Subject: Inspection drone for our own crews

We inspect bridges, masts and roofs. Our crews fly the machines, and we pay for every repair. We want a multirotor inspection drone with a three-axis stabilised camera gimbal, 100 a year.

It travels ready to fly in a van bay that leaves 1.35 m whichever way round it stands, under a shelf at 600 mm. Take-off mass should be 7 kg with the camera, and it should hover for 20 minutes. We already own 22.2 V, 8 Ah packs with XT90 plugs (168 x 58 x 48 mm, 1 kg each) and want to keep using them. The camera is a mirrorless body of 118 x 67 mm, 0.5 kg with its lens, with a 1/4-20 tripod thread. Later we may hang a heavier sensor, so the payload mount must carry 2 kg in all, gimbal and camera included.

The camera must look straight down and 25° above the horizon, stay level in a 25° bank, pan 150° each way, and turn at 75°/s on any axis. Stills from the hover must be sharp.

We work outdoors from -10 to 45 °C and land on rough ground, at up to 2 g and often sliding a little sideways. If one motor stops, the machine must come down under control. A second person must be able to stop all drives by a radio link that doesn't depend on the flight electronics.

A crew should be able to change a broken arm with its motor in 30 minutes with hand tools.

We can pay about EUR 9,000 each, without camera and packs. We expect a maker with the usual range for this trade: composites, castings, moulding, sheet work, machining, printing and electronics, in house or from regular suppliers.

The designer's answer:

**How many rotors fit in the van**

The 1.35 m bay, the 20 minutes and the stopped motor pull against each other, so I start there. With 24 mm between blade tips, the bay takes four 21 inch propellers (1,322 mm over the tips), six of 17 inch (1,343 mm) or eight of 14 inch (1,348 mm). Four large ones need the least power, but a quadcopter that loses a motor can't be held level without spinning. Eight add two more arms, motors and controllers for the customer to buy and repair. I take six.

Seventeen inch leaves 3 mm a side in the van. Sixteen would fit and save a little power. Fifteen (381 mm) is enough for the hover, as worked out below, and leaves 79 mm a side for hands. The rotors sit on a 405 mm radius: 810 + 381 = 1,191 mm over the tips. Folding arms would pack smaller, but the bay doesn't ask for it and every hinge is a place for play, so the arms are rigid.

My parts tally comes to 7.8 kg, or 77 N, which is 12.8 N a rotor. I estimate 4,600 rpm and 0.26 N m for that: 125 W at the shaft and 153 W electrical at 82% efficiency. Six rotors plus 25 W for the electronics make about 940 W. One pack holds 178 Wh and would last less than 15 minutes even without the second one's weight, so there are two in parallel: 940 W for a third of an hour is 313 Wh of 355.

The motors are bought 400 rpm/V outrunners. The speed controllers are limited to 6,500 rpm, where thrust doubles to about 25.5 N and torque to 0.52 N m. The motor gives 0.42 N m continuously and 0.6 at peak, so full thrust is for bursts. With one motor dead and the opposite one idled, four rotors can still give 102 N against 77 N, at the cost of independent heading control.

**Arms that a crew can change**

Each arm is a 25 x 23 mm carbon tube, clamped at radii of 54 and 101 mm between two hub plates 30 mm apart. Full thrust bends it at the outer clamp with 26 N x 304 mm = 7.9 N m; over a section modulus of 435 mm³ that is 18 MPa. An M3 peg at each end keeps the motor upright.

To take an arm out, the crew lifts the cover and the flight controller, pulls the arm's XT60 plug and signal lead through a 103 mm hatch in the deck, slackens four clamp screws, removes one peg screw and draws the tube outward. The rear and side arms need the battery tray off first. For a side arm the payload rail is then slid back too, because it runs under the peg screw, and the aerial on that arm, with the GPS mast too on the left one, has to move to the new arm. The speed controller is strapped under the motor mount, so it comes away with the arm.

The price decides the plates. Carbon laminate would save at most 0.16 kg on the two hub plates, but 2 mm aluminium is quick to laser-cut and anodise. The lower plate carries gimbal, legs and packs, so it is 7075; the upper is 6061. Clamps, motor mounts and brackets are milled from 6061, since 100 aircraft a year don't carry casting tools for them. The cover is printed in ASA, which stands sunlight. Propellers are what crews break most, and 600 a year plus spares justify two moulds in glass-filled nylon, one for each hand.

**Where the camera hangs**

Under the middle of the hub, the gimbal would take the packs' place and look out between the legs. I put it 155 mm ahead of the centre and the packs 95 mm behind: 1.4 kg x 155 against 2.2 kg x 95 nearly balances. The battery tray slides 15 mm either way on its rails to trim the rest.

Two milled nose brackets carry a plate with twelve silicone dampers rated at 350 g each. That makes 4.2 kg, against 2 kg of payload at 2 g.

Pan is a frameless brushless motor above two 15 x 24 mm bearings that carry the weight. Taking 1 kg at a 60 mm radius of gyration, reaching 90°/s in 0.1 s needs about 0.06 N m; the motor gives 0.32 continuously.

Roll is harder. About 1 kg hangs some 100 mm below the roll shaft. In a 30° banked turn it wants to swing out with the aircraft, and keeping it level takes 9.8 N x tan 30° x 0.1 m = 0.57 N m for as long as the turn lasts. A direct motor like the pan motor, at 0.1 N m per root watt, would burn 32 W doing that. A geared 2 N m hobby servo costs less. Through a 30 mm arm, a pushrod and a 48 mm lever it gives 0.92 N m continuously and 2.8 at peak. The yoke swings on two 6 x 13 mm bearings between two post plates.

Tilt is a second servo, which turns the cradle directly. From 90° down to 30° up would do with the camera facing ahead. Turned sideways in a bank, though, tilt has to take up the bank, and 25° of it would leave only 5° above the horizon on the low side, or 65° down on the high side. So tilt runs from 115° down (90 + 25) to 50° up (25 + 25), which is 165° of the servo's 270°. Even with the camera slid right forward, nothing on the cradle reaches more than 59 mm from the tilt axis, and the nearest part of the yoke above it, the gimbal board, is 65 mm away. The cradle passes the legs with over 20 mm to spare, and its leads run in along the axis, so they only twist. The camera slides in a slot until it balances. Even 20 mm off, 0.5 kg needs only 0.1 N m of the 0.65 available.

**Landing**

One leg takes 84 N in a 2 g landing with the skid dragging. The legs are the same carbon tube, splayed 13.5°. At the bracket's mouth, 54 N across the leg x 308 mm gives 17 N m, or 38 MPa in the tube. Moulded tee halves join leg and skid, and silicone tips take the ground.

**Wiring and the second stop**

Each pack has its own XT90 socket, ideal diode and electronic fuse in a solid-state switch, so neither pack can feed the other. A separate 433 MHz receiver with its own cell opens that switch, whatever the flight controller is doing. A round power board between the hub plates feeds the six arms; two 16 AWG wires and a signal lead run inside each tube.

A slip ring would allow endless pan, but the brief doesn't need it. The gimbal loom hangs outside in a loop, and a pin stops pan before the loop is taut. The cradle's leads pass through a hollow tilt pin. The GPS and compass stand on a mast on the left arm, away from the battery leads.

**Order of assembly**

Clamp halves, brackets, power board, switch and sockets go on the lower plate first, then the rails. Six finished arms are laid in, and the deck closes over them. Legs, electronics and cover follow. The gimbal is built on the bench, slid in from the front and held by four screws. Camera, tray and packs come next, then the propellers, and the packs are plugged in last. Half the propeller studs are left-handed, so that starting torque tightens every nut.

**Against the brief**

- Van bay: met, 1,191 mm wide in 1,350, and 522 mm to the top of the GPS housing under the shelf at 600.
- 7 kg at take-off: missed. The tally is 7.8 kg, still to be weighed. Aluminium plates are part of the reason. Carbon hub plates would win back only 0.16 kg of the 0.8, so I have to ask the customer whether 7.8 kg will do.
- 20 minutes: to be tested. It takes 88% of the charge on paper, and I expect less from cold packs at -10 °C. Each aircraft therefore comes with a padded 12 V heating jacket with its own thermostat, which wraps tray and packs in the van and comes off before flight. As ground equipment it isn't in the model. The packs travel in the machine and still start warm, and a hover in the cold must show whether that is enough.
- The customer's packs and camera: met. Two packs take 116 mm of the tray's 122 and 168 of its 170, and plug into XT90 sockets. The 118 mm camera stands between cheeks 140 mm apart, on a 1/4-20 screw.
- 2 kg payload: met on the brackets, where 20 N x 22 mm over 43 mm³ at the rear screw hole is 10 MPa, against a yield of 276. The dampers are rated for 4.2 kg against 4 kg at 2 g, which holds only for a centred load: 2 mm off centre already overloads the outer ones. The heavier sensor therefore needs stronger dampers, with their bounce worked out anew. The aircraft then weighs about 8.4 kg, hovers for about 18 minutes, and balances some 8 mm ahead of centre even with the tray fully back.
- Camera angles: met, with 115° down, 50° up and 30° of roll each way, which is enough in a 25° bank whichever way the camera is turned; pan is 170° each way. With the camera 25° up, the front propellers come into the upper corners of a wide shot. At 50° up and sideways, the propellers on both sides come almost to the middle of the picture, so a clear shot 25° above the horizon is missed in a bank. Where the gimbal would have to sit to clear the propellers has to be worked out, or the customer has to say whether they may show. The tilt servo, on the outside of the yoke, clears the legs by only a few millimetres with roll at its stop, so it needs checking on the first build.
- 75°/s: to be tested. The drives are chosen for 90°/s in pan and 120°/s in roll and tilt.
- Sharp stills: to be tested. I estimate that the gimbal bounces on its dampers at 59 Hz. That filters the blades' 153 Hz but not the rotors' 77 Hz, so propellers must be balanced. Servo gear play is the other risk.
- -10 to 45 °C: to be tested. The motors are open and the bearings have shields at most, and I claim no protection against rain.
- 2 g landing: met on tube stress when both skids land level, with 38 MPa against the 300 or so that even a quasi-isotropic carbon tube bears. A landing on one skid or on a skid's tip, and the joints, are to be drop-tested. With roll level, the cradle keeps 66 mm above flat ground; I still have to ask how rough the customer's landing places are.
- One motor stopped: missed so far. The thrust is there, but heading control is lost. How the flight controller notices the dead motor, idles the opposite rotor by itself and keeps the pilot's directions true while the nose turns has to be worked out, then shown first on a tether.
- Independent stop: to be tested. The link and the switch don't need the flight controller, but a flat cell can't trip the switch, and the cell isn't charged below 0 °C. The aircraft therefore doesn't arm unless cell and link report sound.
- Arm change in 30 minutes: to be tested.
- EUR 9,000: not costed. Laser-cut aluminium plates, hobby servos and the printed cover serve it.

**What comes next**

The model that follows has none of these yet, and all hold up its release:

1. Landing on four rotors.
2. The customer's answer on mass.
3. A clear view up past the propellers, or the customer's answer on it.
4. Dampers for an off-centre load of 2 kg.

design.py (build123d, millimetres) builds the pieces and their assembly, and ends with product, the parts list, where each made piece names the folder of its shop programs. Its other words: bodies: what moves as one, the first standing still; joins: how the copies of a body hold; joints: a tree, each at 0 in the pose drawn; holds_by: the pair that keeps a setting, or hand, or load; loops: pins that close a linkage; cables: drawn only; order: each copy with the way it comes from, and how far; show: about six seconds of the product at work; yearly: how many are made in a year; spec: the ratings, loads, sizes and flows of such a product; drives: what moves each axis; tools: tool points with their payload; balances: it walks, flies, swims or balances. Part 1 of 4:

FILE: design.py
"""Inspection hexacopter with a three-axis camera gimbal. The nose points to -y; left and right are the aircraft's own."""

import math
from functools import cache

from build123d import *


# Fastenings
PITCH = {2: 0.4, 2.5: 0.45, 3: 0.5, 4: 0.7, 6: 1}
CLEAR = {2: 2.4, 2.5: 2.9, 3: 3.4}
BEARING_BORE, BEARING_RING, BEARING_D, BEARING_W = 6, 8.2, 13, 5  # ball bearing 686
TILT_BORE, TILT_RING, TILT_OUTER = 12, 14.9, 21  # ball bearing 6801
PAN_BORE, PAN_RING, PAN_OUTER = 15, 17.9, 24  # ball bearing 6802
BEARING_SEAT, TILT_SEAT, PAN_SEAT = (d - 0.015 for d in (BEARING_D, TILT_OUTER, PAN_OUTER))  # N7
RING_HOLE, SHAFT_COLLAR, COLLAR_BORE = 10, 8, 6.1
JOURNAL, TILT_JOURNAL, PAN_JOURNAL = (d - 0.03 for d in (BEARING_BORE, TILT_BORE, PAN_BORE))  # slip fits, filled with retaining compound
LEAD_IN, THREAD_DEEP = 0.4, 7
PEG_HOLE = 3.1  # in a carbon tube, for an M3 peg
BOARD_T, BOARD_LIFT = 1.6, 5

# Hub
ARM_Z, ARMS, ROTOR_R = 372, 6, 405
ARM_ANGLES = [360 / ARMS * k for k in range(ARMS)]
PLATE_T, HUB_GAP, HUB_FLATS = 2, 30, 212
FLOOR_Z, DECK_Z = ARM_Z - HUB_GAP / 2, ARM_Z + HUB_GAP / 2 + PLATE_T  # upper faces of the two hub plates
BELLY_Z = FLOOR_Z - PLATE_T
TUBE_D, TUBE_WALL, ARM_L = 25, 1, 320
CLAMP_W, CLAMP_T, CLAMP_PITCH, CLAMP_GAP = 40, 8, 32, 0.5
CLAMP_R = (54, 101)
STANDOFF_R = 100
WINDOW_R, WINDOW_D, PAYLOAD_WAY = 78, 12, (-11, -90)  # cable ways for 12 x 8 grommets
HATCH_D, DRAIN_D = 103, 28  # over and under the power board
GROMMET_FLANGE = 2
LOOM_D, P_CLIP_T, P_CLIP_W, P_CLIP_REACH = 4, 1, 6.5, 8  # the gimbal's loom and its two clips
SOCKET_X, SOCKET_Y, SOCKET_PITCH, TAIL_W = 20, 116, 9, 68  # the packs' sockets, on the lower plate's tail
SOCKET_W, SOCKET_L, SOCKET_H, SOCKET_AXIS, SOCKET_THREAD = 21, 18, 15, 9.5, 4.8
XT90, XT90_POLE, XT90_GRIP = (18.2, 8.2, 2.5), 5.5, 20  # the nose's width, height and keying chamfer; plus lies at the square end
XT60, XT60_POLE, XT60_WALL, XT60_BASE, XT60_NOSE, XT60_H = (13.1, 5.7, 2), 3.6, 1.2, 8, 7.5, 24
LEAD_TIE_X, GPS_LEAD_D = 127, 2.5

# Motor mount, measured from the motor's axis on the arm's axis
MOUNT_IN, MOUNT_OUT, MOUNT_W, MOUNT_H, TUBE_END = -68, -28, 40, 15, -35
MOUNT_SCREW_X, MOUNT_WAIST, CAP_EAR, CAP_TOP = (-63.5, -32.5), 33, 5, 21
TRAY_TOP, TRAY_BOTTOM = -5, -11
PLATFORM = [(-21, 21), (-11, 21), (-7, 24), (7, 24), (11, 21), (22, 21), (22, 10), (26, 6)]
PLATFORM_SCREW, PLATFORM_BORE, WIRE_WAY = (18, 17), 34, 20
WIRE_WAY_END = TUBE_END - 4  # its round corners lie under the tube, clear of the shoulders that stop it
CAP_SLOTS, CAP_SLOT = 4, (14, 3.5, 7.5)  # length, width, pitch
ESC_L, ESC_W, ESC_T, TIE_X = 54, 26, 11, -73
MOUNT_PEG_X = sum(MOUNT_SCREW_X) / 2

# Motor and propeller
MOTOR_D, MOTOR_H, MOTOR_PCD, MOTOR_SHAFT, MOTOR_FOOT = 42, 38, 25, 5, 4.5
STATOR_D, STATOR_H, STATOR_Z, TEETH, MAGNETS, AIR_GAP = 35, 20, 8, 12, 14, 0.3
TOOTH_W, MAGNET_T, MAGNET_GAP = 3, 1.5, 2.5  # the bell's steel can fills the rest of the motor's diameter
MOTOR_BEARING_Z, MOTOR_LEAD_X, MOTOR_SLOT = (2, 24), -16, (11, 4.5)
SLEEVE_T, SLEEVE_OUT = 0.6, 3  # round the motor's leads, where they pass its plate
MOTOR_Z = ARM_Z + TRAY_TOP + PLATE_T
ADAPTER_D, ADAPTER_T, ADAPTER_PCD, ADAPTER_SINK, ADAPTER_PILOT = 23, 6, 15, 4.3, 3
STUD_D, STUD_L, STUD_THREAD = 6, 19.5, 8.5
PROP_D, PROP_HUB_D, PROP_HUB_H, PEG_D, PEG_H = 381, 23, 11, 4.5, 1.5
WASHER_D, WASHER_T, DOME_D, DOME_H, DOME_THREAD, TOMMY_D, TOMMY_Z = 20, 2, 14, 16, 7.5, 2.5, 10
PROP_BORE, WASHER_BORE, ADAPTER_BORE, ADAPTER_SINK_D = STUD_D + 0.1, STUD_D + 0.2, MOTOR_SHAFT + 0.02, 5
PROP_ANGLES = (89, -46, 38, 87, -38, -26)
BLADE = [  # 15 x 5.5 inch: radius, chord, thickness, blade angle, leading edge ahead of the axis and above the hub's seat
    (8, 14, 4.2, 6, 7, 6.4), (16, 16, 4.2, 16, 7.5, 7.8), (28, 23, 4, 25, 11, 9.5), (43, 32, 3.8, 25, 15.5, 10.1),
    (61, 36, 3.5, 20, 17.5, 9.9), (82, 36, 3.1, 15, 17, 8.9), (105, 33, 2.7, 12, 15, 7.8), (128, 29, 2.3, 10, 12.5, 6.8),
    (149, 24, 1.9, 8.5, 10, 6), (166, 19, 1.6, 7.5, 7.5, 5.4), (178, 15, 1.4, 7, 5.5, 5), (185, 11.5, 1.2, 7, 3.7, 4.7),
    (189, 7.5, 1.1, 6.5, 1.5, 4.4), (PROP_D / 2, 4, 1, 6.5, -0.3, 4.2)]
BLADE_EDGE, BLADE_CAMBER = 0.7, 0.05  # the camber as a share of the chord

# Landing gear
SPLAY, SKID_X, SKID_Z, SKID_D, SKID_L, LEG_L = 13.5, 161, 13, 16, 456, 330
LEG_REACH = (BELLY_Z - SKID_Z) / math.cos(math.radians(SPLAY))
LEG_X = SKID_X - LEG_REACH * math.sin(math.radians(SPLAY))
TEE_D, TEE_H, TEE_SEAT, TEE_L, TEE_SLEEVE, TEE_WEB = 31, 34, 9, 56, 22, 4
TEE_SCREW_X, TEE_SCREW_Y, TEE_BOSS_D, TEE_BOSS_H, TEE_PILOT = 20, (15.5, 27), 6.5, 9, 2.3
TEE_PEG_D, TEE_PEG_H, TEE_PEG_Y = 4, 1.5, 22
TIP_D, TIP_L, TIP_ROUND = 26, 34, (4, 9)
TIP_BORE, TIP_DEEP = SKID_D - 1, 26
BRACKET_D, BRACKET_L, BRACKET_FLANGE, BRACKET_W, BRACKET_SCREW = 32, 44, 10, 52, (9, 21)
LUG_X, LUG_W, LUG_SCREW_X, LUG_SCREW_Z = 25, 14, 21, (-25, -38)
SLIT, SAW_D = 1.5, 40
SAW_END = (TUBE_D / 2 - 3 + SAW_D / 2, LUG_SCREW_Z[0] - 6)

# Payload rails, battery tray and packs
RAIL_X, RAIL_Z, RAIL_D, RAIL_BORE, RAIL_L, RAIL_Y = 56, 342, 10, 6, 220, -63
HANGER_T, HANGER_W, HANGER_WEB, HANGER_FLANGE, HANGER_HOLE, HANGER_SCREW, HANGER_Y = 1.5, 22, 19, 14, 14, (5.5, 8.5), (-48, 72)
CLINCH_HOLE = 4.2
CLIP_T, CLIP_R, CLIP_FOOT, CLIP_EAR, CLIP_SCREW, CLIP_SLIT = 10, 7, 10, 17, 13, 0.5
COLLAR_Y = (HANGER_Y[0] - HANGER_T - GROMMET_FLANGE - CLIP_T / 2, HANGER_Y[0] + GROMMET_FLANGE + CLIP_T / 2)  # a clip on each side of the front grommet keeps the rail from sliding
TRAY_CLIP_Y = (47, 135)  # the tray slides 15 either way, to balance the payload
PACK_L, PACK_W, PACK_H, PACK_Y = 168, 58, 48, 95
PAD, PAD_Y = (110, 20, 2), (-70, 0, 70)
TRAY_T, TRAY_RISE, TRAY_WALL, TRAY_EAR, TRAY_STOP, TRAY_LIP, TRAY_END_W = 1.5, 58, 12, (34, 22), 24, 7.5, 112
TRAY_SIDE, TRAY_END, TRAY_TAB = PACK_W + 3, PACK_L / 2 + PAD[2], RAIL_X + CLIP_SCREW + 5.5  # from the middle to the inside of wall and stop, and to the tabs' ends
STRAP_W, STRAP_T, STRAP_Y = 20, 2, (8, 68)
TRAY_Z = RAIL_Z - CLIP_FOOT - TRAY_RISE

# Gimbal
PAN_Y, ROLL_Z, TILT_Z = -155, 256, 125
NOSE_X, NOSE_T, NOSE_ROOT, NOSE_ROOT_SCREWS, NOSE_BEAM, NOSE_SCREW_Y = 26, 6, (-77, -52), (-72, -57), (6, 16), 22  # two brackets from the hub, measured from the pan axis
DAMPER_GAP, DAMPER_HOLE, DAMPER_X, DAMPER_Y, DAMPER_PITCH, DAMPER_EDGE = 14, 7, 40, 38, 16, 7
DAMPER_D, DAMPER_WALL = 15, 2.5
DAMPER_Z = FLOOR_Z + NOSE_BEAM[1] + PLATE_T
FLOAT_Z = DAMPER_Z + DAMPER_GAP
FLOAT_TOP = FLOAT_Z + PLATE_T
PAYLOAD_AT, PAYLOAD_SOCKET, PAYLOAD_AXIS, PAYLOAD_PITCH, PAYLOAD_GRIP = (-6.5, -37), (13, 10, 16), 10, 6.5, 8  # the gimbal's connector, measured from the pan axis
LOOM_CLIP = (42, -6)
PAN_MOTOR_D, PAN_MOTOR_H, PAN_CAP_PCD = 58, 27, 28
PAN_CORE, PAN_FLOOR, PAN_PILOT, PAN_HUB_D, PAN_HUB_Z, PAN_ROTOR_PCD = 52, 3, 4, 17.5, (3, 13), 9
HOUSING_D, HOUSING_H = 35, 40
HOUSING_BORE, HOUSING_PCD, HOUSING_SEATS = 22, 29.5, (9, 7.5)  # the seats' depths from below and from above
HOUSING_Z = FLOAT_Z - HOUSING_H
PAN_BEARING_Z = (HOUSING_Z + HOUSING_SEATS[0] - BEARING_W, FLOAT_Z - HOUSING_SEATS[1])
PAN_RANGE, STOP_ANGLE, STOP_R, STOP_PIN, STOP_DEEP, STOP_GROOVE = 170, 171.5, 14.6, (2, 8), 5, (2.5, 3)  # a pin in a groove stops pan before the loom is taut
DRUM_D, DRUM_H, DRUM_GAP = 34, 41.5, 0.5
DRUM_BORE, DRUM_DEEP, CROSS_PIN, CROSS_PIN_Z = TUBE_D + 0.1, 35.5, (4, 32), 18
DRUM_Z = HOUSING_Z - DRUM_GAP - DRUM_H
POST_CLAMP_Z, HEAD_HOLE = (19.5, 30), 6  # above the roll axis, like all heights of the yoke
POST_Z = ROLL_Z + POST_CLAMP_Z[0] - CLAMP_T / 2
POST_L = DRUM_Z + DRUM_DEEP - POST_Z
YOKE_GAP, YOKE_HALF, YOKE_LEG, BEAM_TOP, BEAM_BOTTOM, YOKE_FOOT, HUMP_X, HUMP_TOP, TOWER_R = 20, 90, 8, -45, -56, -86, -80, -17, 13
ROLL_STOP, ROLL_LUG = 32, (7, 12.5)  # two lugs on each yoke plate lie flat against the lower post clamp at this angle, so far from its middle
YOKE_SPACERS = [(-65, -21), (-35, -21), (0, -51), (44, -50.5), (0, -40)]
BLOCK_SCREWS = [(x, -22) for x in (-10, 0, 10)]
TILT_ARM_X, TILT_ARM_Z, TILT_FRAME_W = YOKE_HALF - YOKE_LEG / 2, (-50.5, -80.5), 28
ROLL_SERVO, LEVER, HORN_R, HORN_ANGLE, ROLL_RANGE = (-40, -38), (-48, 2), 30, 165, 30
HORN_PIN = (ROLL_SERVO[0] + HORN_R * math.cos(math.radians(HORN_ANGLE)), ROLL_SERVO[1] + HORN_R * math.sin(math.radians(HORN_ANGLE)))
LINK_L = math.dist(LEVER, HORN_PIN)
EAR_SPACER, LEVER_SPACER, BALL_D, BALL_NECK, BALL_TOP, LINK_SHANK = 3, 5, 6.5, 3.5, 2.3, 12
SERVO_L, SERVO_W, SERVO_EARS, SERVO_EAR_T, SERVO_PITCH = 40.4, 20, 54.5, 2.5, (49.5, 10)  # standard servo
SERVO_UP, SERVO_DOWN, SERVO_MID, SERVO_BOSS, SPLINE_D, SPLINE_TOP = 10, 26.7, -10.1, 1.6, 5.9, 15.4  # 25-tooth spline
SERVO_END, SERVO_LEAD_Z, SERVO_NOTCH = SERVO_MID + SERVO_L / 2, 2.5 - SERVO_DOWN, (2.5, 5)  # where its lead leaves
SERVO_HOLES = [(SERVO_MID + a * SERVO_PITCH[0] / 2, b * SERVO_PITCH[1] / 2) for a in (-1, 1) for b in (-1, 1)]
SERVO_SEAT = YOKE_GAP / 2 - EAR_SPACER - SERVO_EAR_T
SERVO_POST_W, SERVO_POST_L = 7, 18
HORN_TOP, DISC_TOP, DISC_PCD, HORN_HOLE = 17.5, 16.5, 14, 7
CHEEK_X, CHEEK_T, CHEEK_R, CHEEK_SCREW = YOKE_HALF + SERVO_EAR_T - DISC_TOP, 6, 11, 6.5
BASE_TOP, BASE_T, BASE_W = -33, 6, 40
PIN_BORE, PIN_COLLAR, BUSH_BORE, BUSH_L, IDLER_BOSS, IDLER_WAY = 9.5, 14, 8.6, 21, 27, 18  # a four-way JST GH plug passes through the bush
CAMERA_X, CAMERA_Y, CAMERA_W, CAMERA_H, CAMERA_D, LENS_X, LENS_D, LENS_FRONT = -6, 8, 118, 67, 30, 5, 50, -46
TRIPOD_D = 6.35  # 1/4-20 UNC
SENSOR_X = 62
HDMI_AT, HDMI_NOSE, HDMI_BODY = (CAMERA_X + CAMERA_W / 2, CAMERA_Y, 24), (2.8, 6.4, 5), (14, 10, 7)  # micro-HDMI type D
CONVERTER, CONVERTER_AT = (44, 22, 7), (36, 3)  # under the cradle

# Cover, lamps, aerials and GPS
COVER_X, COVER_Y, COVER_FACE, COVER_SIDE, COVER_H, COVER_WALL, COVER_LUG = 93, 74, 65, 25, 61, 2.4, 3
COVER_TOP = DECK_Z + COVER_H
COVER_RIB, COVER_RIB_PITCH = (2, 6), 22
MAIN_SWITCH, MAIN_SWITCH_PITCH, TEST_SWITCH, TEST_SWITCH_PITCH = (-36, 37), 19, (29, -29), 15
SWITCH_THROW, SLIDER, SWITCH_FLANGE = 3, 3.5, 2
DSUB, DSUB_PITCH, DSUB_SHELL, DSUB_NUT, DSUB_WINDOW = (31, 27), 25, 6, 3, (19.5, 10.5)  # D-sub 9, mounted from behind
STATUS_LEDS, LED_PITCH = [(-47, 3), (-47, -18)], 2.54
ROD_AERIAL, STUB_AERIAL, SMA_D = (-17, 8), (0, 22), 6.35  # y and height on the cover; SMA 1/4-36
LAMP_W, LAMP_D, LAMP_Z, LAMP_TOP, LAMP_SCREW, LAMP_FLANGE, LAMP_LED_Z, LAMP_LED_PITCH = 20, 10, 14, 46, (15, 5.5), 2.4, 20.5, 5
LAMP_BOARD, LAMP_BOARD_Z, LAMP_SEAT, LAMP_WIRE_Z, LAMP_PAD_PITCH = (16, 27), 30, 6.4, 40, 3.6
MAST_X, MAST_D, MAST_L, SADDLE_H, FOOT_D, FOOT_H, FOOT_STUD, FOOT_DEEP, GRUB_Z = 155, 4, 110, 19, 10, 26, 6, 16, 19
MAST_BORE, RELIEF_D, RELIEF_W = MAST_D + 0.1, 3, 1.5
AERIAL_CLAMP_X = (165, -161)
GPS_D, GPS_H, GPS_WALL, GPS_SOCKET, GPS_LEAD_X = 56, 11, 1.5, 7, -14
GPS_Z = ARM_Z + SADDLE_H + FOOT_H - FOOT_DEEP + MAST_L

# Boards and units under the cover
POWER_D, POWER_T, POWER_HOLES, POWER_Z = 94, 2, [(x, y) for x in (-18, 18) for y in (-11, 11)], FLOOR_Z + BOARD_LIFT
ARM_SOCKET_R, ESC_SIGNAL_R, PLUS_PAD, MINUS_PAD = 30, 40.5, (-4.3, 39), (4.3, 39)
FC_SIDE, FC_HOLE, FC_DAMPER_R = 56, 24, 62
FC_DAMPER_WALL, FC_DAMPER_COLLAR = 0.5, 4.5  # soft bellows for the light flight controller
FC_HOLES = [(a * FC_HOLE, b * FC_HOLE) for a in (-1, 1) for b in (-1, 1)]
FC_PLATE_Z = DECK_Z + DAMPER_GAP
FC_Z = FC_PLATE_Z + PLATE_T + BOARD_LIFT
GIMBAL_BOARD, GIMBAL_BOARD_AT = 50, (-2, -43)
GIMBAL_BOARD_SCREWS = [BLOCK_SCREWS[0], BLOCK_SCREWS[2], YOKE_SPACERS[2]]
GIMBAL_BOARD_HOLES = [(GIMBAL_BOARD_AT[0] - x, y - GIMBAL_BOARD_AT[1]) for x, y in GIMBAL_BOARD_SCREWS]
PLUG_H = 4.2  # JST GH
POWER_PLUG_R, POWER_PLUGS = 39.5, {"link": 30, "video": 150, "payload": 270}
FC_PLUGS = {"link": (7, 24), "tail lamp": (-11, 24), "GPS": (24, -8), "radio": (24, 8), "receiver": (-11, -24), "nose lamp": (0, -24), "current": (11, -24), "cover": (-24, 0),
            "termination": (-24, -14)}
GIMBAL_PLUGS = {"loom": (-20.5, 8), "roll": (20.5, 14), "tilt": (-20.5, -10), "sensor": (20.5, -5), "camera": (20.5, -15.5)}
UNITS = {  # middle on the deck; length, width, height
    "Data radio": ((73, 9), (24, 36, 10)), "Video transmitter": ((-71, 8), (20, 32, 8)), "Receiver": ((39, -64), (36, 11, 20)),
    "Termination unit": ((-40, -64), (38, 11, 24)), "Termination cell": ((-40, 64), (32, 6, 20))}
CELL_PAD = (34, 7, 1)  # between the pouch and the deck
UNIT_Z = {name: DECK_Z + CELL_PAD[2] * (name == "Termination cell") for name in UNITS}
BREAKER, BREAKER_Y, BREAKER_SCREWS = (56, 16, 29.5), 84, [(-20, 0), (20, 0)]

FOOT = (Align.CENTER, Align.CENTER, Align.MIN)
HEAD = (Align.CENTER, Align.CENTER, Align.MAX)
ON_X = Plane.YZ.location  # a piece's z along x, its y up
UP, DOWN, FORE, AFT, PORT, STARBOARD = (0, 0, 1), (0, 0, -1), (0, -1, 0), (0, 1, 0), (1, 0, 0), (-1, 0, 0)


def turned(x, y, angle):
    a = math.radians(angle)
    return x * math.cos(a) - y * math.sin(a), x * math.sin(a) + y * math.cos(a)


def circle_of(diameter, count, start=0):
    return [turned(diameter / 2, 0, start + 360 / count * k) for k in range(count)]


def corners(x, y):
    return [(a * x, b * y) for a in (-1, 1) for b in (-1, 1)]


def facing(point, way):
    """A place at the point, with its z along the way."""
    return Plane(point, z_dir=way).location


def sunk(diameter, depth):
    """A blind hole down from each current location."""
    Cylinder(diameter / 2, depth, align=HEAD, mode=Mode.SUBTRACT)


def tapped(size, depth):
    """A blind metric thread down from each current location, drilled three pitches deeper."""
    sunk(size, depth)
    sunk(size - PITCH[size], depth + 3 * PITCH[size])


def rims(part, diameter):
    return part.edges().filter_by(GeomType.CIRCLE).filter_by(lambda e: abs(2 * e.radius - diameter) < 1e-3)


CLAMP_HOLES = [turned(r, s * CLAMP_PITCH / 2, a) for a in ARM_ANGLES for r in CLAMP_R for s in (-1, 1)]
STANDOFFS = circle_of(2 * STANDOFF_R, ARMS, 30)
COVER_SCREWS = [p for p in STANDOFFS if abs(p[0]) > 1]
ARM_PEGS = circle_of(2 * CLAMP_R[0], ARMS)
DECK_GROMMETS = [turned(WINDOW_R, 0, a) for a in (30, 210, 330)] + [PAYLOAD_WAY]
NOSE_HOLES = [(s * NOSE_X, PAN_Y - y) for s in (1, -1) for y in NOSE_ROOT_SCREWS]
NOSE_SCREWS = corners(NOSE_X, NOSE_SCREW_Y)
BREAKER_HOLES = [(x, y + BREAKER_Y) for x, y in BREAKER_SCREWS]
LEG_HOLES = [(s * LEG_X + x, y) for s in (1, -1) for x, y in corners(*BRACKET_SCREW)]
HANGERS = [(s * RAIL_X, y) for s in (1, -1) for y in HANGER_Y]
HANGER_HOLES = [(x + s * HANGER_SCREW[0], y - HANGER_SCREW[1]) for x, y in HANGERS for s in (-1, 1)]
SOCKETS = [(-SOCKET_X, SOCKET_Y), (SOCKET_X, SOCKET_Y)]
SOCKET_HOLES = [(x, y + s * SOCKET_PITCH / 2) for x, y in SOCKETS for s in (-1, 1)]
FC_DAMPERS = corners(*turned(FC_DAMPER_R, 0, 30))
GIMBAL_DAMPERS = corners(DAMPER_X, DAMPER_Y) + corners(DAMPER_X - DAMPER_PITCH, DAMPER_Y) + corners(DAMPER_X, DAMPER_Y - DAMPER_PITCH)
PAYLOAD_HOLES = [(PAYLOAD_AT[0] + s * PAYLOAD_PITCH / 2, PAYLOAD_AT[1]) for s in (-1, 1)]
COLLAR_CLIPS = [(s * (RAIL_X - CLIP_SCREW), y) for s in (1, -1) for y in COLLAR_Y]
TRAY_CLIPS = [(s * (RAIL_X + CLIP_SCREW), y) for s in (1, -1) for y in TRAY_CLIP_Y]
MOUNT_SCREWS = [(x, s * CLAMP_PITCH / 2) for x in MOUNT_SCREW_X for s in (-1, 1)]
EAR_HOLES = [(ROLL_SERVO[0] + x, ROLL_SERVO[1] + y) for x, y in SERVO_HOLES]
TILT_ARM_SCREWS = [(s * TILT_ARM_X, z) for s in (1, -1) for z in TILT_ARM_Z]
LOW_POST_SCREWS, HIGH_POST_SCREWS = ([(s * CLAMP_PITCH / 2, z) for s in (-1, 1)] for z in POST_CLAMP_Z)
POST_PEG = (0, POST_CLAMP_Z[1])
TEE_SCREWS, TEE_BOSSES = ([(s * TEE_SCREW_X, y) for y in TEE_SCREW_Y] for s in (-1, 1))


# ---- Hub


def hub_outline():
    with BuildSketch() as outline:
        RegularPolygon(HUB_FLATS / 2, 2 * ARMS, major_radius=False, rotation=90 / ARMS)
        fillet(outline.vertices(), 8)
    return outline.sketch


def make_lower_hub_plate():
    with BuildPart() as plate:
        with BuildSketch() as outline:
            add(hub_outline())
            with Locations((0, SOCKET_Y + SOCKET_L / 2)):  # the tail
                RectangleRounded(TAIL_W, 2 * SOCKET_L, 4, align=(Align.CENTER, Align.MAX))
            fillet(outline.vertices().filter_by(lambda v: abs(abs(v.X) - TAIL_W / 2) < 0.01 and 0 < v.Y < HUB_FLATS / 2), 6)
        extrude(amount=PLATE_T)
        with Locations(*CLAMP_HOLES, *ARM_PEGS, *STANDOFFS, *LEG_HOLES, *HANGER_HOLES, *NOSE_HOLES, *SOCKET_HOLES, *BREAKER_HOLES, *POWER_HOLES):
            Hole(CLEAR[3] / 2)
        Hole(DRAIN_D / 2)
    return plate.part


def make_upper_hub_plate():
    with BuildPart() as plate:
        extrude(hub_outline(), PLATE_T)
        Hole(HATCH_D / 2)  # the power board's plugs are reached through it
        with Locations(*CLAMP_HOLES, *STANDOFFS, *NOSE_HOLES):
            Hole(CLEAR[3] / 2)
        with Locations(*DECK_GROMMETS):
            Hole(WINDOW_D / 2)
        with Locations(*FC_DAMPERS):
            Hole(DAMPER_HOLE / 2)
    return plate.part


def clamp_outline(saddle=False):
    with BuildSketch() as outline:
        with Locations((0, CLAMP_GAP / 2)):
            Rectangle(CLAMP_W, (HUB_GAP - CLAMP_GAP) / 2, align=(Align.CENTER, Align.MIN))
        fillet(outline.vertices(), 1)
        if saddle:
            with Locations((0, HUB_GAP / 2)):
                Trapezoid(FOOT_D + 10, SADDLE_H - HUB_GAP / 2, 45, align=(Align.CENTER, Align.MIN))
            fillet(outline.vertices().filter_by(lambda v: abs(v.Y - HUB_GAP / 2) < 0.01 and abs(v.X) < CLAMP_PITCH / 2), 5)
        Circle(TUBE_D / 2, mode=Mode.SUBTRACT)
    return outline.sketch


def clamp_half(hole, saddle=False, peg=False):
    """Half a clamp for 25 mm tube. The tube lies along z, the screws along y."""
    with BuildPart() as half:
        extrude(clamp_outline(saddle), CLAMP_T / 2, both=True)
        with Locations(*[facing((s * CLAMP_PITCH / 2, HUB_GAP / 2, 0), AFT) for s in (-1, 1)]):
            Hole(hole / 2)
        if saddle:
            with Locations(facing((0, SADDLE_H, 0), AFT)):
                sunk(4, SADDLE_H)
        if peg:  # a screw in the crown keys the tube
            with Locations(facing((0, HUB_GAP / 2, 0), AFT)):
                sunk(3, HUB_GAP / 2)
    return half.part


def make_tapped_clamp():
    return clamp_half(3, peg=True)


def make_plain_clamp():
    return clamp_half(CLEAR[3])


def make_mast_saddle():
    return clamp_half(CLEAR[3], saddle=True)


def make_tube(outside, bore, length, *cross_holes):
    """Each cross hole has its diameter, its place along the tube and its way."""
    with BuildPart() as tube:
        Cylinder(outside / 2, length, align=FOOT)
        if bore:
            Hole(bore / 2)
        for diameter, z, way in cross_holes:  # for pegs and pins
            with Locations(facing((0, 0, z), way)):
                Hole(diameter / 2)
    return tube.part


# ---- Arms


def mount_outline(platform):
    """The clamp block with a boss at each screw, and the motor's platform ahead of it."""
    near, far = MOUNT_SCREW_X
    side = [(MOUNT_IN, MOUNT_W / 2), (near + 3.5, MOUNT_W / 2), (near + 7, MOUNT_WAIST / 2), (far - 7, MOUNT_WAIST / 2), (far - 3.5, MOUNT_W / 2)]
    side += [(PLATFORM[0][0] - 2, MOUNT_W / 2), *PLATFORM] if platform else [(MOUNT_OUT, MOUNT_W / 2)]
    with BuildSketch() as outline:
        Polygon(*[(x, -y) for x, y in side], *side[::-1], align=None)
        fillet(outline.vertices(), 3.2)
    return outline.sketch


def make_motor_mount():
    with BuildPart() as mount:
        extrude(Pos(0, 0, -MOUNT_H) * mount_outline(True), MOUNT_H - CLAMP_GAP / 2)
        with Locations((MOUNT_OUT, 0, TRAY_TOP)):
            Box(2 * MOTOR_D, 2 * MOTOR_D, MOUNT_H, align=(Align.MIN, Align.CENTER, Align.MIN), mode=Mode.SUBTRACT)
        with Locations((MOUNT_OUT, 0, TRAY_BOTTOM)):
            Box(2 * MOTOR_D, 2 * MOTOR_D, MOUNT_H, align=(Align.MIN, Align.CENTER, Align.MAX), mode=Mode.SUBTRACT)
        with BuildSketch() as way:  # for the leads and the motor's cooling air
            Circle(PLATFORM_BORE / 2)
            Rectangle(-WIRE_WAY_END, WIRE_WAY, align=(Align.MAX, Align.CENTER))
            fillet(way.vertices().filter_by(lambda v: v.X < 0), 3.2)
        extrude(amount=-MOUNT_H, mode=Mode.SUBTRACT)
        with Locations(facing((MOUNT_IN, 0, 0), STARBOARD)):
            sunk(TUBE_D, TUBE_END - MOUNT_IN)
        with Locations(*MOUNT_SCREWS, *corners(*PLATFORM_SCREW), (MOUNT_PEG_X, 0)):  # the last for the peg that sets the motor upright
            Hole(3 / 2)
    return mount.part


def make_mount_cap():
    with BuildPart() as cap:
        extrude(Pos(0, 0, CLAMP_GAP / 2) * mount_outline(False), MOUNT_H - CLAMP_GAP / 2)
        with BuildSketch(Plane.YZ):  # the roof's two slopes
            for s in (-1, 1):
                drop = (MOUNT_W - CAP_TOP) / 2
                Polygon(*[(s * CAP_TOP / 2, MOUNT_H), (s * MOUNT_W / 2, MOUNT_H - drop), (s * MOUNT_W / 2, MOUNT_H)][::s], align=None)
        extrude(amount=MOUNT_IN, mode=Mode.SUBTRACT)
        with BuildSketch(Plane.XY.offset(CAP_EAR)):  # seats for the screw heads
            for x, y in MOUNT_SCREWS:
                with Locations((x, y + math.copysign(3, y))):
                    SlotCenterToCenter(6, 6.4, rotation=90)
        extrude(amount=MOUNT_H, mode=Mode.SUBTRACT)
        with BuildSketch():
            with Locations(((MOUNT_IN + TUBE_END) / 2 + 1, 0)):
                with GridLocations(CAP_SLOT[2], 0, CAP_SLOTS, 1):
                    SlotOverall(*CAP_SLOT[:2], rotation=90)
        extrude(amount=MOUNT_H, mode=Mode.SUBTRACT)
        with Locations(facing((MOUNT_IN, 0, 0), STARBOARD)):
            sunk(TUBE_D, TUBE_END - MOUNT_IN)
        with Locations(*MOUNT_SCREWS):
            Hole(CLEAR[3] / 2)
    return cap.part


def make_motor_plate():
    side = [(-24, 15), *PLATFORM[:-2], (22, 10), (24, 6)]
    with BuildPart() as plate:
        with BuildSketch() as outline:
            Polygon(*[(x, -y) for x, y in side], *side[::-1], align=None)
            fillet(outline.vertices(), 3.2)
            with PolarLocations(-MOTOR_LEAD_X, 4):  # under the motor's four air inlets; its leads pass through one
                SlotOverall(MOTOR_SLOT[0] + 1, MOTOR_SLOT[1] + 0.5, rotation=90, mode=Mode.SUBTRACT)
        extrude(amount=PLATE_T)
        with Locations(*corners(*PLATFORM_SCREW), *circle_of(MOTOR_PCD, 4, 45)):
            Hole(CLEAR[3] / 2)
        Hole(11 / 2)  # under the shaft's end
    return plate.part


def make_motor_base():
    with BuildPart() as base:
        with BuildSketch():
            Circle(MOTOR_D / 2 - 1)
            with PolarLocations(-MOTOR_LEAD_X, 4):
                SlotOverall(*MOTOR_SLOT, rotation=90, mode=Mode.SUBTRACT)
        extrude(amount=MOTOR_FOOT)
        Cylinder(15 / 2, MOTOR_BEARING_Z[1] + 5, align=FOOT)  # the bearing tube
        Hole(9 / 2)
        Cylinder(11 / 2, MOTOR_BEARING_Z[0] + 5, align=FOOT, mode=Mode.SUBTRACT)
        with Locations((0, 0, MOTOR_BEARING_Z[1] + 5)):
            sunk(11, 5)
        with Locations(*circle_of(MOTOR_PCD, 4, 45)):
            Hole(3 / 2)
    return base.part


def make_lead_sleeve():
    with BuildPart() as sleeve:
        with BuildSketch(Plane.XY.offset(-SLEEVE_OUT)):
            SlotOverall(*MOTOR_SLOT, rotation=90)
            SlotOverall(*[size - 2 * SLEEVE_T for size in MOTOR_SLOT], rotation=90, mode=Mode.SUBTRACT)
        extrude(amount=SLEEVE_OUT + MOTOR_FOOT)
    return sleeve.part


@cache
def make_stator(outside=STATOR_D, height=STATOR_H, bore=15):
    with BuildPart() as stator:
        with BuildSketch():
            Circle(outside / 2)
            Circle(outside / 2 - 1.2, mode=Mode.SUBTRACT)
            with PolarLocations(outside / 2, TEETH, 180 / TEETH):
                Rectangle(4, 1.5, mode=Mode.SUBTRACT)
            with PolarLocations(bore / 2, TEETH):
                Rectangle((outside - bore) / 2 - 0.6, TOOTH_W, align=(Align.MIN, Align.CENTER))
            Circle(bore / 2 + 2)
            Circle(bore / 2, mode=Mode.SUBTRACT)
        extrude(amount=height)
    return stator.part


def make_winding(outside=STATOR_D, height=STATOR_H, bore=15):
    near, far, over = bore / 2 + 2.2, outside / 2 - 2, 2.5
    spread = math.tan(math.pi / TEETH)
    with BuildPart() as winding:
        with BuildSketch(Plane.XY.offset(-over)):
            with PolarLocations(0, TEETH):
                Polygon((near, 0.25 - near * spread), (far, 0.25 - far * spread), (far, far * spread - 0.25), (near, near * spread - 0.25), align=None)
        extrude(amount=height + 2 * over)
        with BuildSketch(Plane.XY.offset(-over)):  # the links from coil to coil
            Circle(near + 1.5)
            Circle(near + 0.6, mode=Mode.SUBTRACT)
        extrude(amount=1)
        add(make_stator(outside, height, bore), mode=Mode.SUBTRACT)
    return winding.part


def make_magnets(stator=STATOR_D, height=STATOR_H, thick=MAGNET_T):
    with BuildPart() as magnets:
        with BuildSketch(Plane.XY.offset(-1)):
            Circle(stator / 2 + AIR_GAP + thick)
            Circle(stator / 2 + AIR_GAP, mode=Mode.SUBTRACT)
        extrude(amount=height + 1)
        with PolarLocations(stator / 2 + thick / 2, MAGNETS):
            Box(3 * thick, MAGNET_GAP, height, align=FOOT, mode=Mode.SUBTRACT)
    return magnets.part


def make_motor_bell():
    rim, inside, shoulder, seat = MOTOR_D / 2, STATOR_D / 2 + AIR_GAP + MAGNET_T, MOTOR_H - 8, MOTOR_BEARING_Z[1] + 5
    with BuildPart() as bell:
        with BuildSketch(Plane.XZ):
            Polygon((inside, MOTOR_FOOT + 0.5), (rim, MOTOR_FOOT + 0.5), (rim, shoulder), (rim - 4, MOTOR_H - 1), (rim - 6, MOTOR_H), (MOTOR_SHAFT / 2, MOTOR_H),
                    (MOTOR_SHAFT / 2, seat), (3.4, seat), (3.4, shoulder + 1.5), (10, shoulder + 1.5), (11, MOTOR_H - 2), (rim - 5, MOTOR_H - 2), (inside, shoulder), align=None)
        revolve(axis=Axis.Z)
        with BuildSketch(Plane.XY.offset(shoulder + 2)):  # cooling windows between six spokes
            with PolarLocations(rim - 4, 6):
                RectangleRounded(9, 9.5, 2)
        extrude(amount=MOTOR_H, mode=Mode.SUBTRACT)
        with Locations(*[(x, y, MOTOR_H) for x, y in circle_of(ADAPTER_PCD, 4)]):
            sunk(2.5, 6)
    return bell.part


def make_motor_shaft():
    with BuildPart() as shaft:
        with Locations((0, 0, 0.3)):
            Cylinder(MOTOR_SHAFT / 2, MOTOR_H + ADAPTER_PILOT - 1.3, align=FOOT)
        chamfer(shaft.edges().filter_by(GeomType.CIRCLE), 0.3)
        with BuildSketch(Plane.XY.offset(MOTOR_BEARING_Z[0])):
            Circle(MOTOR_SHAFT)
            Circle(2, mode=Mode.SUBTRACT)
        extrude(amount=-0.75, mode=Mode.SUBTRACT)
    return shaft.part


def make_circlip():
    with BuildPart() as clip:
        with BuildSketch():
            Circle(3.4)
            Circle(2, mode=Mode.SUBTRACT)
            Rectangle(5, 3.3, align=(Align.MIN, Align.CENTER), mode=Mode.SUBTRACT)
        extrude(amount=-0.7)
    return clip.part


def make_speed_controller():
    with BuildPart() as unit:
        Box(ESC_L, ESC_W, ESC_T, align=(Align.MAX, Align.CENTER, Align.MAX))
        fillet(unit.edges().filter_by(Axis.X), 2.5)
        chamfer(unit.faces().sort_by(Axis.X)[0].edges(), 1.5)
    return unit.part


def make_cable_tie():
    """Round the arm tube and the speed controller; the tube lies along z."""
    with BuildSketch() as bundle:
        with BuildLine():
            CenterArc((0, 0), TUBE_D / 2, 0, 180)
            low = -MOUNT_H - ESC_T
            FilletPolyline((-TUBE_D / 2, 0), (-ESC_W / 2, -MOUNT_H), (-ESC_W / 2, low), (ESC_W / 2, low), (ESC_W / 2, -MOUNT_H), (TUBE_D / 2, 0), radius=2.5)
        make_face()
    with BuildPart() as tie:
        with BuildSketch():
            offset(bundle.sketch, 1)
            with Locations((ESC_W / 2, -MOUNT_H + 2)):
                Rectangle(4.5, 5, align=(Align.MIN, Align.CENTER))
            add(bundle.sketch, mode=Mode.SUBTRACT)
        extrude(amount=1.8, both=True)
    return tie.part


def make_lead_tie():
    """Round the arm tube and the leads on top of it; the tube lies along z."""
    r, lead = TUBE_D / 2, GPS_LEAD_D / 2 + 0.05
    lean = math.degrees(math.acos((r - lead) / (r + lead)))
    low, high = turned(0, r, lean), Vector(0, r + lead) + turned(0, lead, lean)
    with BuildSketch() as bundle:
        with BuildLine():
            ThreePointArc(low, (0, -r), (-low[0], low[1]))
            Line((-low[0], low[1]), (-high.X, high.Y))
            ThreePointArc((-high.X, high.Y), (0, r + 2 * lead), high)
            Line(high, low)
        make_face()
    with BuildPart() as tie:
        with BuildSketch():
            offset(bundle.sketch, 1)
            with Locations((0, -r)):
                Rectangle(4.5, 4, align=(Align.CENTER, Align.MAX))
            add(bundle.sketch, mode=Mode.SUBTRACT)
        extrude(amount=1.25, both=True)
    return tie.part


def make_propeller_adapter():
    top = ADAPTER_T + STUD_L
    with BuildPart() as adapter:
        with BuildSketch(Plane.XZ):
            Polygon((0, 0), (ADAPTER_D / 2 - 0.3, 0), (ADAPTER_D / 2, 0.3), (ADAPTER_D / 2, ADAPTER_T - 0.3), (ADAPTER_D / 2 - 0.3, ADAPTER_T), (STUD_D / 2, ADAPTER_T),
                    (STUD_D / 2, top - 0.7), (STUD_D / 2 - 0.7, top), (0, top), align=None)
        revolve(axis=Axis.Z)
        with Locations(facing((0, 0, 0), DOWN)):
            sunk(ADAPTER_BORE, ADAPTER_PILOT)
        with Locations(*[(x, y, ADAPTER_T) for x, y in circle_of(ADAPTER_PCD, 4)]):
            CounterBoreHole(CLEAR[2.5] / 2, ADAPTER_SINK_D / 2, ADAPTER_SINK)
    return adapter.part


def blade_point(row, u, side):
    """The point at the share u of the chord on the back (side 1), the face (-1) or the camber line (0) of a blade's section."""
    radius, chord, thick, angle, ahead, above = row
    cos, sin, v = math.cos(math.radians(angle)), math.sin(math.radians(angle)), min(max(u, 0), 1)
    fullness = 2.6 * math.sqrt(v) * (1 - v)
    rise = 4 * BLADE_CAMBER * chord * v * (1 - v) + side * (BLADE_EDGE + (thick / cos - BLADE_EDGE) * fullness) / 2
    return radius, ahead - u * chord * cos, above - u * chord * sin + rise


def blade_section(row):
    back, face = ([blade_point(row, u, side)[1:] for u in (0, 0.08, 0.25, 0.5, 0.75, 1)] for side in (1, -1))
    with BuildSketch(Plane.YZ.offset(row[0])) as section:
        with BuildLine():
            Spline(*back)
            Line(back[-1], face[-1])
            Spline(*face[::-1])
            Line(face[0], back[0])
        make_face()
    return section.sketch


@cache
def make_propeller_ccw():
    r, waist = PROP_HUB_D / 2, PROP_HUB_H / 2
    with BuildPart() as propeller:
        blade = loft([blade_section(row) for row in BLADE])
        add(blade.rotate(Axis.Z, 180))
        with BuildSketch(Plane.XZ):
            Polygon((0, 0), (r - 0.1, 0), (r, waist - 1), (r, waist + 1.5), (r - 0.1, PROP_HUB_H), (0, PROP_HUB_H), align=None)
        revolve(axis=Axis.Z)
        for s in (-1, 1):  # cored out under the washer
            with BuildSketch(Plane.XY.offset(PROP_HUB_H)):
                Circle(r - 3)
                Circle(STUD_D / 2 + 2.5, mode=Mode.SUBTRACT)
                with Locations((0, s * (r / 2 + 1))):
                    Rectangle(PROP_HUB_D, r, mode=Mode.INTERSECT)
            extrude(amount=3 - PROP_HUB_H, taper=1, mode=Mode.SUBTRACT)
        with Locations(*circle_of(ADAPTER_PCD, 2, 90)):  # two pegs take the torque from the adapter's counterbores
            Cone(PEG_D / 2 - 0.2, PEG_D / 2, PEG_H, align=HEAD)
        Hole(PROP_BORE / 2)
    return propeller.part


def make_propeller_cw():
    with BuildPart() as propeller:
        add(make_propeller_ccw())
        mirror(about=Plane.XZ, mode=Mode.REPLACE)
    return propeller.part


def make_propeller_washer():
    with BuildPart() as washer:
        with BuildSketch(Plane.XZ):
            Polygon((WASHER_BORE / 2, 0), (WASHER_D / 2, 0), (WASHER_D / 2, WASHER_T / 2), (DOME_D / 2, WASHER_T), (WASHER_BORE / 2, WASHER_T), align=None)
        revolve(axis=Axis.Z)
    return washer.part


def make_propeller_nut():
    r = DOME_D / 2
    with BuildPart() as nut:
        with BuildSketch(Plane.XZ):
            with BuildLine():
                Polyline((r - 6, DOME_H), (0, DOME_H), (0, 0), (r - 0.3, 0), (r, 0.3), (r, DOME_H - 6))
                RadiusArc((r, DOME_H - 6), (r - 6, DOME_H), -6)
            make_face()
        revolve(axis=Axis.Z)
        with Locations(facing((0, 0, 0), DOWN)):
            tapped(STUD_D, DOME_THREAD)
        with Locations(facing((0, 0, TOMMY_Z), PORT)):
            Hole(TOMMY_D / 2)
    return nut.part


# ---- Landing gear


def make_leg_bracket():
    """z runs up the leg, x outboard; the origin lies on the hub plate."""
    seat = Rot(0, SPLAY, 0)
    with BuildPart() as bracket:
        with BuildSketch(Plane.XY.offset(-BRACKET_L)) as socket:
            Circle(BRACKET_D / 2)
            Rectangle(LUG_X, LUG_W, align=(Align.MIN, Align.CENTER))
            fillet(socket.vertices().filter_by(lambda v: 1 < v.X < LUG_X - 1 and abs(v.Y) > 1), 6.2)
            fillet(socket.vertices().filter_by(lambda v: v.X > LUG_X - 1), 1)
        extrude(amount=BRACKET_L - BRACKET_FLANGE)
        with BuildSketch(Plane.XY.offset(-BRACKET_FLANGE)) as flange:
            side = [(-BRACKET_D / 2, 10), (-14, BRACKET_W / 2), (14, BRACKET_W / 2), (BRACKET_D / 2, LUG_W / 2 + 5), (LUG_X, LUG_W / 2 + 3)]
            Polygon(*[(x, -y) for x, y in side], *side[::-1], align=None)
            fillet(flange.vertices().filter_by(lambda v: v.X < LUG_X - 1), 5.2)
            fillet(flange.vertices().filter_by(lambda v: v.X > LUG_X - 1), 2)
        extrude(amount=2 * BRACKET_FLANGE)
        split(bisect_by=Plane(seat), keep=Keep.BOTTOM)
        with Locations(facing((0, 0, -BRACKET_L), DOWN)):
            sunk(TUBE_D, BRACKET_L - (LEG_REACH - TEE_SEAT - LEG_L))
        chamfer(rims(bracket, TUBE_D).sort_by(Axis.Z)[0], LEAD_IN)
        with BuildSketch(Plane.XZ):  # the slit, as the saw leaves it
            with Locations((SAW_END[0], SAW_END[1] - BRACKET_L / 2)):
                SlotCenterToCenter(BRACKET_L, SAW_D, rotation=90)
        extrude(amount=SLIT / 2, both=True, mode=Mode.SUBTRACT)
        with Locations(*[facing((LUG_SCREW_X, -LUG_W / 2, z), FORE) for z in LUG_SCREW_Z]):
            Hole(3 / 2)
            sunk(CLEAR[3], LUG_W / 2)
        with Locations(*[seat * Pos(x, y) for x, y in corners(*BRACKET_SCREW)]):
            sunk(3, 2 * BRACKET_FLANGE)
    return bracket.part


def tee_socket(end):
    with BuildSketch() as socket:
        Polygon((0, 0), (SKID_D / 2 - 2, 0), (TUBE_D / 2 - 2.5, TEE_SEAT - 1), (TUBE_D / 2, TEE_SEAT), (TUBE_D / 2, end), (0, end), align=None)
    return socket.sketch


def make_tee_half():
    """The skid lies along x, the leg along y, the joint face on z = 0."""
    end, sleeve, socket, skid, leg = TEE_L / 2, TEE_SLEEVE / 2, TEE_D / 2, SKID_D / 2, TUBE_D / 2
    with BuildPart() as half:
        with BuildSketch():
            Polygon((-end, 0), (end, 0), (end, skid), (end - 1, sleeve), (1 - end, sleeve), (-end, skid), align=None)
        revolve(axis=Axis.X)
        with BuildSketch():
            Polygon((0, 0), (sleeve - 1.5, 0), (socket, TEE_SEAT), (socket, TEE_H - 1), (leg, TEE_H), (0, TEE_H), align=None)
        revolve(axis=Axis.Y)
        with BuildSketch() as web:
            Polygon((2 - end, skid), (end - 2, skid), (end - 3, TEE_H - 2), (3 - end, TEE_H - 2), align=None)
            fillet(web.vertices().group_by(Axis.Y)[-1], 4)
        extrude(amount=TEE_WEB, taper=2)
        with Locations(*TEE_BOSSES):  # for the other half's screws
            Cone(TEE_BOSS_D / 2 + 0.2, TEE_BOSS_D / 2, TEE_BOSS_H, align=FOOT)
        roots = half.edges().filter_by_position(Axis.Z, TEE_WEB - 0.01, TEE_WEB + 0.01)
        fillet(roots.filter_by(lambda e: abs(e.position_at(0.5).X) < end - 4 and e.position_at(0.5).Y < TEE_H - 3 and e.length > 8), 0.6)
        split(bisect_by=Plane.XY.offset(CLAMP_GAP / 2))
        with Locations(facing((0, 0, 0), PORT)):
            Hole(skid)
        revolve(tee_socket(TEE_H), Axis.Y, mode=Mode.SUBTRACT)
        with Locations((0, 0, skid - TEE_PEG_H), (0, TEE_PEG_Y, leg - TEE_PEG_H)):  # pegs that key both tubes when the clamp has crept
            Cone(TEE_PEG_D / 2 - 0.1, TEE_PEG_D / 2, TEE_PEG_H + 0.5, align=FOOT)
        with Locations(*TEE_SCREWS):
            Hole(CLEAR[3] / 2)
        with Locations(*TEE_BOSSES):
            Cone(TEE_PILOT / 2 + 0.1, TEE_PILOT / 2, TEE_BOSS_H, align=FOOT, mode=Mode.SUBTRACT)
    return half.part


def make_skid_tip():
    with BuildPart() as tip:
        Cylinder(TIP_D / 2, TIP_L, align=FOOT)
        fillet(tip.edges().sort_by(Axis.Z)[-1], TIP_ROUND[1])
        fillet(tip.edges().sort_by(Axis.Z)[0], TIP_ROUND[0])
        Cylinder(TIP_BORE / 2, TIP_DEEP, align=FOOT, mode=Mode.SUBTRACT)
    return tip.part


# ---- Rails and battery tray


def make_rail_hanger():
    """The flange lies under z = 0 and runs to -y; the web hangs from it at y = 0."""
    drop, bend = BELLY_Z - RAIL_Z, 2 * HANGER_T
    with BuildPart() as hanger:
        with BuildSketch(Plane.YZ) as section:
            Polygon((0, 0), (-HANGER_FLANGE, 0), (-HANGER_FLANGE, -HANGER_T), (-HANGER_T, -HANGER_T), (-HANGER_T, -2 * drop), (0, -2 * drop), align=None)
            fillet(section.vertices().sort_by_distance((0, 0))[0], bend)
            fillet(section.vertices().sort_by_distance((-HANGER_T, -HANGER_T))[0], HANGER_T)
        extrude(amount=HANGER_W / 2, both=True)
        with BuildSketch(Plane.XZ) as web:
            low = -drop - HANGER_HOLE / 2 - 2.5
            side = [(HANGER_WEB / 2, low), (HANGER_WEB / 2, -bend - 1.5), (HANGER_W / 2, -bend), (HANGER_W / 2, 0)]
            Polygon(*side, *[(-x, z) for x, z in side[::-1]], align=None)
            fillet(web.vertices().group_by(Axis.Y)[0], 8)
            with Locations((0, -drop)):
                Circle(HANGER_HOLE / 2, mode=Mode.SUBTRACT)
        extrude(amount=HANGER_FLANGE, mode=Mode.INTERSECT)
        with Locations(*[(s * HANGER_SCREW[0], -HANGER_SCREW[1]) for s in (-1, 1)]):
            sunk(CLINCH_HOLE, HANGER_T)
    return hanger.part


def make_grommet(hole, bore, panel):
    with BuildPart() as grommet:
        with Locations((0, 0, GROMMET_FLANGE / 2), (0, 0, -panel - GROMMET_FLANGE / 2)):
            Cylinder(hole / 2 + 2, GROMMET_FLANGE)
        fillet(grommet.edges().filter_by(GeomType.CIRCLE), 0.8)
        Cylinder(hole / 2, panel, align=HEAD)
        Hole(bore / 2)
    return grommet.part


def make_p_clip():
    """Drawn closed, with its screw at the origin and the loom along y."""
    r = LOOM_D / 2 + P_CLIP_T
    with BuildPart() as clip:
        with BuildSketch():
            Circle(P_CLIP_W / 2)
            Rectangle(P_CLIP_REACH, P_CLIP_W, align=(Align.MIN, Align.CENTER))
        extrude(amount=2 * P_CLIP_T)
        with Locations(facing((P_CLIP_REACH, 0, r), AFT)):
            Cylinder(r, P_CLIP_W)
            Hole(LOOM_D / 2)
        Hole(CLEAR[3] / 2)
    return clip.part

def make_rail_clip():
    """A slit collar; the rail lies along z. One screw from below, at 0.5 N m, fixes the tray and draws the slit shut, which limits the squeeze on the rail."""
    with BuildPart() as clip:
        with BuildSketch() as outline:
            Polygon((-CLIP_R, -CLIP_FOOT), (CLIP_EAR, -CLIP_FOOT), (CLIP_EAR, CLIP_R), (-CLIP_R, CLIP_R), align=None)
            fillet(outline.vertices().sort_by_distance((-CLIP_R, CLIP_R))[0], CLIP_R)
            fillet(outline.vertices().filter_by(lambda v: v.X > CLIP_R or v.Y < -CLIP_R), 1)
            Circle(RAIL_D / 2, mode=Mode.SUBTRACT)
            Rectangle(CLIP_EAR, CLIP_SLIT, align=(Align.MIN, Align.CENTER), mode=Mode.SUBTRACT)
        extrude(amount=CLIP_T / 2, both=True)
        with Locations(facing((CLIP_SCREW, -CLIP_FOOT, 0), FORE)):
            Hole(3 / 2)
            sunk(CLEAR[3], CLIP_FOOT)
    return clip.part


def folded_section(*middle_line):
    """The tray's sheet along a line, with inner bend radii of one thickness."""
    with BuildSketch() as section:
        with BuildLine():
            FilletPolyline(*middle_line, radius=1.5 * TRAY_T)
        trace(line_width=TRAY_T)
    return section.sketch


def make_battery_tray():
    """A folded trough that hangs by four ears; z = 0 lies on its floor."""
    half, wall, end = TRAY_T / 2, TRAY_SIDE + TRAY_T / 2, TRAY_END + TRAY_T / 2
    side = [(wall, -half), (wall, TRAY_RISE - half), (TRAY_TAB, TRAY_RISE - half)]
    reach, neck = TRAY_END - 2 * TRAY_T, TRAY_RISE - 4 * TRAY_T
    ears = [(y - PACK_Y + s * width / 2, z) for y in TRAY_CLIP_Y for s in (-1, 1) for width, z in [(TRAY_EAR[0], TRAY_WALL), (TRAY_EAR[1], neck), (TRAY_EAR[1], TRAY_RISE + 1)][::-s]]
    with BuildPart() as tray:
        extrude(Plane.XZ * folded_section(*[(-x, z) for x, z in side[::-1]], *side), reach, both=True)
        with BuildSketch(Plane.YZ) as walls:
            Polygon((-reach, -2 * TRAY_T), (reach, -2 * TRAY_T), (reach, TRAY_WALL), *ears[::-1], (-reach, TRAY_WALL), align=None)
            fillet(walls.vertices().filter_by(lambda v: abs(v.Y - TRAY_WALL) < 0.01), 4)
        extrude(amount=TRAY_TAB, both=True, mode=Mode.INTERSECT)
        extrude(Plane.YZ * folded_section((-end, TRAY_STOP), (-end, -half), (end, -half), (end, TRAY_LIP)), TRAY_END_W / 2, both=True)  # the front stop and the rear lip
        with BuildSketch():
            with Locations(*corners(PACK_W / 2 - 1, PAD_Y[2] / 2)):
                RectangleRounded(PACK_W - 14, PAD_Y[2] - PAD[1], 6)
        extrude(amount=-TRAY_T, mode=Mode.SUBTRACT)
        with Locations(*[(x, y - PACK_Y, TRAY_RISE) for x, y in TRAY_CLIPS]):
            sunk(CLEAR[3], TRAY_T)
    return tray.part


def make_pad(length, width, thickness):
    with BuildPart() as pad:
        Box(length, width, thickness, align=FOOT)
    return pad.part


def make_battery_pack():
    with BuildPart() as pack:
        Box(PACK_W, PACK_L, PACK_H, align=FOOT)
        fillet(pack.edges(), 3)
    return pack.part


def make_strap():
    """Round the tray and both packs."""
    side = [(TRAY_SIDE + TRAY_T, -TRAY_T), (TRAY_SIDE + TRAY_T, TRAY_WALL), (PACK_W, PAD[2] + PACK_H)]
    with BuildSketch() as bundle:
        Polygon(*side, *[(-x, z) for x, z in side[::-1]], align=None)
    with BuildPart() as strap:
        with BuildSketch(Plane.XZ):
            offset(bundle.sketch, STRAP_T)
            add(bundle.sketch, mode=Mode.SUBTRACT)
        extrude(amount=STRAP_W / 2, both=True)
    return strap.part


def keyed(width, height, corner, grow=0):
    """The section of an XT connector: its minus end, toward -x, is chamfered."""
    with BuildSketch() as section:
        Rectangle(width + 2 * grow, height + 2 * grow)
        chamfer(section.vertices().group_by(Axis.X)[0], corner + grow / 2)
    return section.sketch


def make_power_socket():
    """XT90 socket with a foot; its mouth faces -y."""
    with BuildPart() as socket:
        Box(SOCKET_W, SOCKET_L, SOCKET_H, align=FOOT)
        chamfer(socket.edges().filter_by(Axis.Y).group_by(Axis.Z)[-1], 1.5)
        extrude(Plane.XZ * Pos(0, SOCKET_AXIS) * keyed(*XT90), SOCKET_L / 2, mode=Mode.SUBTRACT)
        with Locations(*[facing((0, s * SOCKET_PITCH / 2, 0), DOWN) for s in (-1, 1)]):
            sunk(3, SOCKET_THREAD)
    return socket.part


def make_power_plug():
    """XT90 plug with its grip; the origin lies on its shoulder, and its nose points to +y."""
    with BuildPart() as plug:
        extrude(Plane.XZ * keyed(*XT90, 1), XT90_GRIP)
        extrude(Plane.XZ * keyed(*XT90, 0.02), 0.5 - SOCKET_L / 2)
    return plug.part


def make_arm_socket():
    """XT60 socket; it stands on the power board."""
    with BuildPart() as socket:
        extrude(keyed(*XT60, XT60_WALL), XT60_BASE)
        extrude(keyed(*XT60), XT60_BASE + XT60_NOSE)
        with GridLocations(2 * XT60_POLE, 0, 2, 1):
            Cylinder(4.3 / 2, 3, align=HEAD)
    return socket.part


def make_arm_plug():
    """XT60 plug; z = 0 is its mouth."""
    with BuildPart() as plug:
        extrude(keyed(*XT60, XT60_WALL), XT60_H - XT60_BASE)
        extrude(keyed(*XT60, -0.02), XT60_NOSE + 0.5, mode=Mode.SUBTRACT)
    return plug.part


# ---- Gimbal


def make_nose_bracket():
    """x runs forward from the pan axis, y up from the lower plate. The root stands between the hub plates; the beam dips under the rear dampers."""
    (back, front), (low, top) = NOSE_ROOT, NOSE_BEAM
    seat, end = -NOSE_SCREW_Y - 5, NOSE_SCREW_Y + 5
    with BuildPart() as bracket:
        with BuildSketch() as outline:
            Polygon((back, 0), (front + 7, 0), (seat, low), (end, low), (end, top), (seat, top), (seat - 5, top - 3.5), (front, top - 3.5), (front, HUB_GAP), (back, HUB_GAP), align=None)
            fillet(outline.vertices().filter_by(lambda v: v.X < end - 1 and 1 < v.Y < top - 1), 4.2)
            fillet(outline.vertices().filter_by(lambda v: v.X < back + 1 or v.X > end - 1 or v.Y > HUB_GAP - 1), 1)
        extrude(amount=NOSE_T / 2, both=True)
        with Locations(*[facing((x, y, 0), way) for x in NOSE_ROOT_SCREWS for y, way in ((0, FORE), (HUB_GAP, AFT))]):
            tapped(3, THREAD_DEEP)
        with Locations(*[facing((s * NOSE_SCREW_Y, top, 0), AFT) for s in (-1, 1)]):
            Hole(CLEAR[3] / 2)
    return bracket.part


def make_damper(wall, collar=0):
    """A hollow silicone ball that is pulled into two plates; z = 0 is the lower plate's top. Between two collars it is flatter, and gives like a bellows."""
    neck, lip, plate = DAMPER_HOLE / 2, DAMPER_HOLE / 2 + 1.5, PLATE_T
    with BuildPart() as damper:
        with BuildSketch(Plane.XZ):
            with BuildLine():
                foot = [(lip, 0), (neck, 0), (neck, -plate), (lip, -plate), (lip - 0.7, -plate - 1.5), (2, -plate - 1.5)]
                low = [(lip, collar), *foot, (2, collar + wall), (lip, collar + wall)] if collar else [*foot, (2, 1.5)]
                high = [(r, DAMPER_GAP - z) for r, z in low]
                Polyline(*low)
                Polyline(*high)
                ThreePointArc(low[0], (DAMPER_D / 2, DAMPER_GAP / 2), high[0])
                ThreePointArc(low[-1], (DAMPER_D / 2 - wall, DAMPER_GAP / 2), high[-1])
            make_face()
        revolve(axis=Axis.Z)
    return damper.part


def damper_outline():
    with BuildSketch() as outline:
        RectangleRounded(2 * (DAMPER_X + DAMPER_EDGE), 2 * (DAMPER_Y + DAMPER_EDGE), DAMPER_EDGE)
        with Locations(*GIMBAL_DAMPERS):
            Circle(DAMPER_HOLE / 2, mode=Mode.SUBTRACT)
    return outline.sketch


def make_gimbal_plate():
    """The fixed damper plate; the origin lies on the pan axis."""
    with BuildPart() as plate:
        with BuildSketch():
            add(damper_outline())
            Circle(HOUSING_D / 2 + 4, mode=Mode.SUBTRACT)
            with GridLocations(2 * (DAMPER_X + DAMPER_EDGE), 0, 2, 1):
                RectangleRounded(26, 28, 6, mode=Mode.SUBTRACT)
            with GridLocations(0, 2 * (DAMPER_Y + DAMPER_EDGE), 1, 2):
                RectangleRounded(32, 22, 6, mode=Mode.SUBTRACT)
        extrude(amount=-PLATE_T)
        with Locations(*NOSE_SCREWS):
            Hole(CLINCH_HOLE / 2)
    return plate.part
